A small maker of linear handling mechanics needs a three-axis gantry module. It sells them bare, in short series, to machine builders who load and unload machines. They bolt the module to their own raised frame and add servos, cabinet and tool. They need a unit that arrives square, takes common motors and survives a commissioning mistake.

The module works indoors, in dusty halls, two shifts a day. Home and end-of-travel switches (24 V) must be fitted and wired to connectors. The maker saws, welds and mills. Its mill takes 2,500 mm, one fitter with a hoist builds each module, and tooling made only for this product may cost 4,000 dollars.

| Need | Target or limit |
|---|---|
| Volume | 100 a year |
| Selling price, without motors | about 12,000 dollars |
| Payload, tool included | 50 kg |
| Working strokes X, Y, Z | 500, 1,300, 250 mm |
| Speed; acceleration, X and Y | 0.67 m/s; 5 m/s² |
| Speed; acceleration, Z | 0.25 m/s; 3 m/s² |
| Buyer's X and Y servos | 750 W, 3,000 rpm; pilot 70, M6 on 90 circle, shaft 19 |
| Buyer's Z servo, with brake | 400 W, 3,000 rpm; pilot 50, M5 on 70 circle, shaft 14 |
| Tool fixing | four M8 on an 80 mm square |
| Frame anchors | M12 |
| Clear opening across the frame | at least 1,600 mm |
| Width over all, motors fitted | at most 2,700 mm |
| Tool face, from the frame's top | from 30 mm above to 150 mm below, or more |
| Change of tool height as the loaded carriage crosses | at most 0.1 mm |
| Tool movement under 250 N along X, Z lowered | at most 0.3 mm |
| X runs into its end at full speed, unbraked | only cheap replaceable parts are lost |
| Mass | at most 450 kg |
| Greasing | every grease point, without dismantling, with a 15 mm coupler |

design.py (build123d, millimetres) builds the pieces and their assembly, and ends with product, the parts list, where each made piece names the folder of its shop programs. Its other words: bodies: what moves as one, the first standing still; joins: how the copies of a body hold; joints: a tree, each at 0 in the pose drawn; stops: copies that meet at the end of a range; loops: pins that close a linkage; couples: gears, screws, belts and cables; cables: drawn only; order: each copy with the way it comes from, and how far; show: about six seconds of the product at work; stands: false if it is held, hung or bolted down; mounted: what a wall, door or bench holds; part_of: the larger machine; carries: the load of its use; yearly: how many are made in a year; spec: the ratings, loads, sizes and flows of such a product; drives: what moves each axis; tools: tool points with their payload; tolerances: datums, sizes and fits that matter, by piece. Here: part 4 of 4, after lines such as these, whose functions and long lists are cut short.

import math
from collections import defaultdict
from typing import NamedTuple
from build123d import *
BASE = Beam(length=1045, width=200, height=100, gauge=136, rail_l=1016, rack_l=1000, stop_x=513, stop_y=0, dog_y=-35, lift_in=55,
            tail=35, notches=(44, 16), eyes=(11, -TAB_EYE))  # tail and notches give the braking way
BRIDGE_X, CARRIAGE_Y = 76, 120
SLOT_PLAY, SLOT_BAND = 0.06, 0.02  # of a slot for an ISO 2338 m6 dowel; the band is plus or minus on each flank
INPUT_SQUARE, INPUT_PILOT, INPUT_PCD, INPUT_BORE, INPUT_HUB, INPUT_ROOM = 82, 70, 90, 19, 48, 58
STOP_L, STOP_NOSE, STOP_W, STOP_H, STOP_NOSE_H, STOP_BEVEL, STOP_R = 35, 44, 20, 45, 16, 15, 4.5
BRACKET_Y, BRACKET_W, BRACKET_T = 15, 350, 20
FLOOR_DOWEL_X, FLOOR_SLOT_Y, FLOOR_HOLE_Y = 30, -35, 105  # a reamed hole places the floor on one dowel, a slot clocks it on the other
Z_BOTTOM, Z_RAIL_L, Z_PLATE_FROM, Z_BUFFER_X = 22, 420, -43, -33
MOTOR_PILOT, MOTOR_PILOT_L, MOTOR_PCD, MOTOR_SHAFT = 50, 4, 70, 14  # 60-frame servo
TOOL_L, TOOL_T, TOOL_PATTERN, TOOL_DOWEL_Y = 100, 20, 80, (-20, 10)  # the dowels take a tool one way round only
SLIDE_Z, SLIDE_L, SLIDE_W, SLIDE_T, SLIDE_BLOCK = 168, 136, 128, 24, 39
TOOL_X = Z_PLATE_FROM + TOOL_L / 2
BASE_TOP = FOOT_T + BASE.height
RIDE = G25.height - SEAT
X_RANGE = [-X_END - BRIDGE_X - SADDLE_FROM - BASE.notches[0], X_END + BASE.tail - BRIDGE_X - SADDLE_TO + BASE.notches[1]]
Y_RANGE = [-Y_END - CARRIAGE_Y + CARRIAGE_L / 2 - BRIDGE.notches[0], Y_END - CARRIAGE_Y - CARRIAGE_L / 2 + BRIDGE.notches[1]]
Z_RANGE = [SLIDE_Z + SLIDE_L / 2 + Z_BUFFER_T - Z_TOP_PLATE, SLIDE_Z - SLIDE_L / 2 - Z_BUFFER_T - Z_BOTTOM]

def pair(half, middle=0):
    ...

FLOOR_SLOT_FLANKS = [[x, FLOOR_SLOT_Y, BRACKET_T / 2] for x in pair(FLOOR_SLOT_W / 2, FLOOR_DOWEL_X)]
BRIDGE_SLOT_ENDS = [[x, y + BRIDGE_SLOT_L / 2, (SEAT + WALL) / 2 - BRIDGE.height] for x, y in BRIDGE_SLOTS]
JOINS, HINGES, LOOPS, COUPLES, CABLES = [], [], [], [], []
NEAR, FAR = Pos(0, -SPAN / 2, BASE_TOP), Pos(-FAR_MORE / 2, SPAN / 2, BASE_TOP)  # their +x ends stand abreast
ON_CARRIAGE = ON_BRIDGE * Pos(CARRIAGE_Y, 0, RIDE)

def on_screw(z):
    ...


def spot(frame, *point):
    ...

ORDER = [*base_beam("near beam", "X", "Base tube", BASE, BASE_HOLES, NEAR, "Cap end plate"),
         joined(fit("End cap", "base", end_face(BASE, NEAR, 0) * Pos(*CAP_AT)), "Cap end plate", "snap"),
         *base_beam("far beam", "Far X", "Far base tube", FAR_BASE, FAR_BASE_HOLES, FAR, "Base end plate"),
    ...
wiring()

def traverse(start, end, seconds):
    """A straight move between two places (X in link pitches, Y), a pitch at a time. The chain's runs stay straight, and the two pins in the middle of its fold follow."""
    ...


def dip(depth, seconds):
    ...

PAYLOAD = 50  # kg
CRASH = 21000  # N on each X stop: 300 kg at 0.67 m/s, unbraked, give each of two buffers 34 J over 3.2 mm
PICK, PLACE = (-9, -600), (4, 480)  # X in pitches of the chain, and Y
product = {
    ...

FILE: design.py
    "joints": [
        {"name": "X", "type": "slide", "on": "base", "moves": "bridge", "at": [BRIDGE_X, 0, BASE_TOP + RIDE], "axis": [1, 0, 0], "range": X_RANGE},
        {"name": "Y", "type": "slide", "on": "bridge", "moves": "carriage", "at": spot(ON_CARRIAGE, 0, 0, 0), "axis": [0, 1, 0], "range": Y_RANGE},
        # The ball screw runs back until the buyer's brake motor is on the coupling. Till then the Z lock, drawn parked on the slide, ties slide and tool plate together
        {"name": "Z", "type": "slide", "on": "carriage", "moves": "ram", "at": spot(on_screw(SLIDE_Z), 0, 0, 0), "axis": [0, 0, 1], "range": Z_RANGE},
        *HINGES],
    "loops": LOOPS,
    "couples": COUPLES,
    "stops": [{"joint": joint, "at": at, "between": [rider, buffer]}
              for joint, travel, rider, buffers in (("X", X_RANGE, "Saddle-1", ("Buffer-1", "Buffer-2")), ("Y", Y_RANGE, "Carriage plate-1", ("Buffer-5", "Buffer-6")),
                                                    ("Z", Z_RANGE, "Z slide-1", ("Z buffer-1", "Z buffer-2")))
              for at, buffer in zip(travel, buffers)],
    # Sold bare. With the buyer's 750 W servo on each gearbox a pinion gives 1.07 kN at 0.67 m/s, or 5 m/s2 with the payload;
    # Z asks 0.5 of the 1.27 N m of his 400 W brake servo to hold it, and 1.0 at 3 m/s2
    "drives": [],
    "tools": [{"on": "Tool plate-1", "at": spot(on_screw(Z_BOTTOM - TOOL_T), TOOL_X, 0, 0), "payload_kg": PAYLOAD}],
    # One rail: 24 V DC, 0.1 A, to be fused at 1 A in the buyer's cabinet, by his cables to the M12 trunk connector of each junction box; each lead has 24 V, 0 V and signal.
    # Bridge box, ports 1 to 4: X1 home, X limit - (these two through the bridge tube), X2 home, X limit +.
    # Carriage box, ports 1 to 6: Z limit -, Y limit -, Y limit +, Y home (these three through the upright), Z home, Z limit +.
    # Each axis homes toward its + end, where the home sensor switches 24 before the limit.
    # A dog passes under its sensor in 15 ms at full speed: the controller latches a limit until the axis has been driven back over it.
    # Motors, encoders, brake, drivers, earthing, stop circuit, guards, the Y and Z chains and all cables that cross an axis are the buyer's.
    "cables": CABLES,
    "order": ORDER,
    "tolerances": {  # dowel holes and slots are masked for painting
        "Bracket floor": {
            "general": "ISO 2768-mK",
            "datums": [[0, 0, 0], [FLOOR_DOWEL_X, FLOOR_HOLE_Y, BRACKET_T / 2], FLOOR_SLOT_FLANKS[0]],
            "features": [{"at": flank, "place": SLOT_BAND} for flank in FLOOR_SLOT_FLANKS]},
        "Bridge tube": {"general": "ISO 2768-mK", "features": [{"at": end, "size": list(pair(2 * SLOT_BAND))} for end in BRIDGE_SLOT_ENDS]}},
    "show": [*traverse((0, 0), PICK, 1.1), *dip(180, 1.6), *traverse(PICK, PLACE, 1.7), *dip(180, 1.6), *traverse(PLACE, (0, 0), 0.8)],
    "carries": [{"on": ["Tool plate-1"], "newtons": 10 * PAYLOAD}],
    "stands": False,
    "part_of": "gantry machine, for which the buyer adds frame, drives, cabinet and tool",
    "mounted": [f"Foot-{k}" for k in (1, 2, 3, 4)],  # on the buyer's raised frame: the tool goes below the feet
    "spec": {"grams": 340000,
             "loads": [{"on": "Stop-1", "newtons": CRASH, "way": [-1, 0, 0], "at": spot(NEAR, STOP_NOSE - BASE.stop_x, BASE.stop_y, STOP_H - STOP_NOSE_H / 2)}],
             "volts": 24, "mates": [["Gearbox adapter-1", f"PCD {INPUT_PCD}"], ["Motor mount-1", f"PCD {MOTOR_PCD}"], ["Tool plate-1", "M8"]]},
}
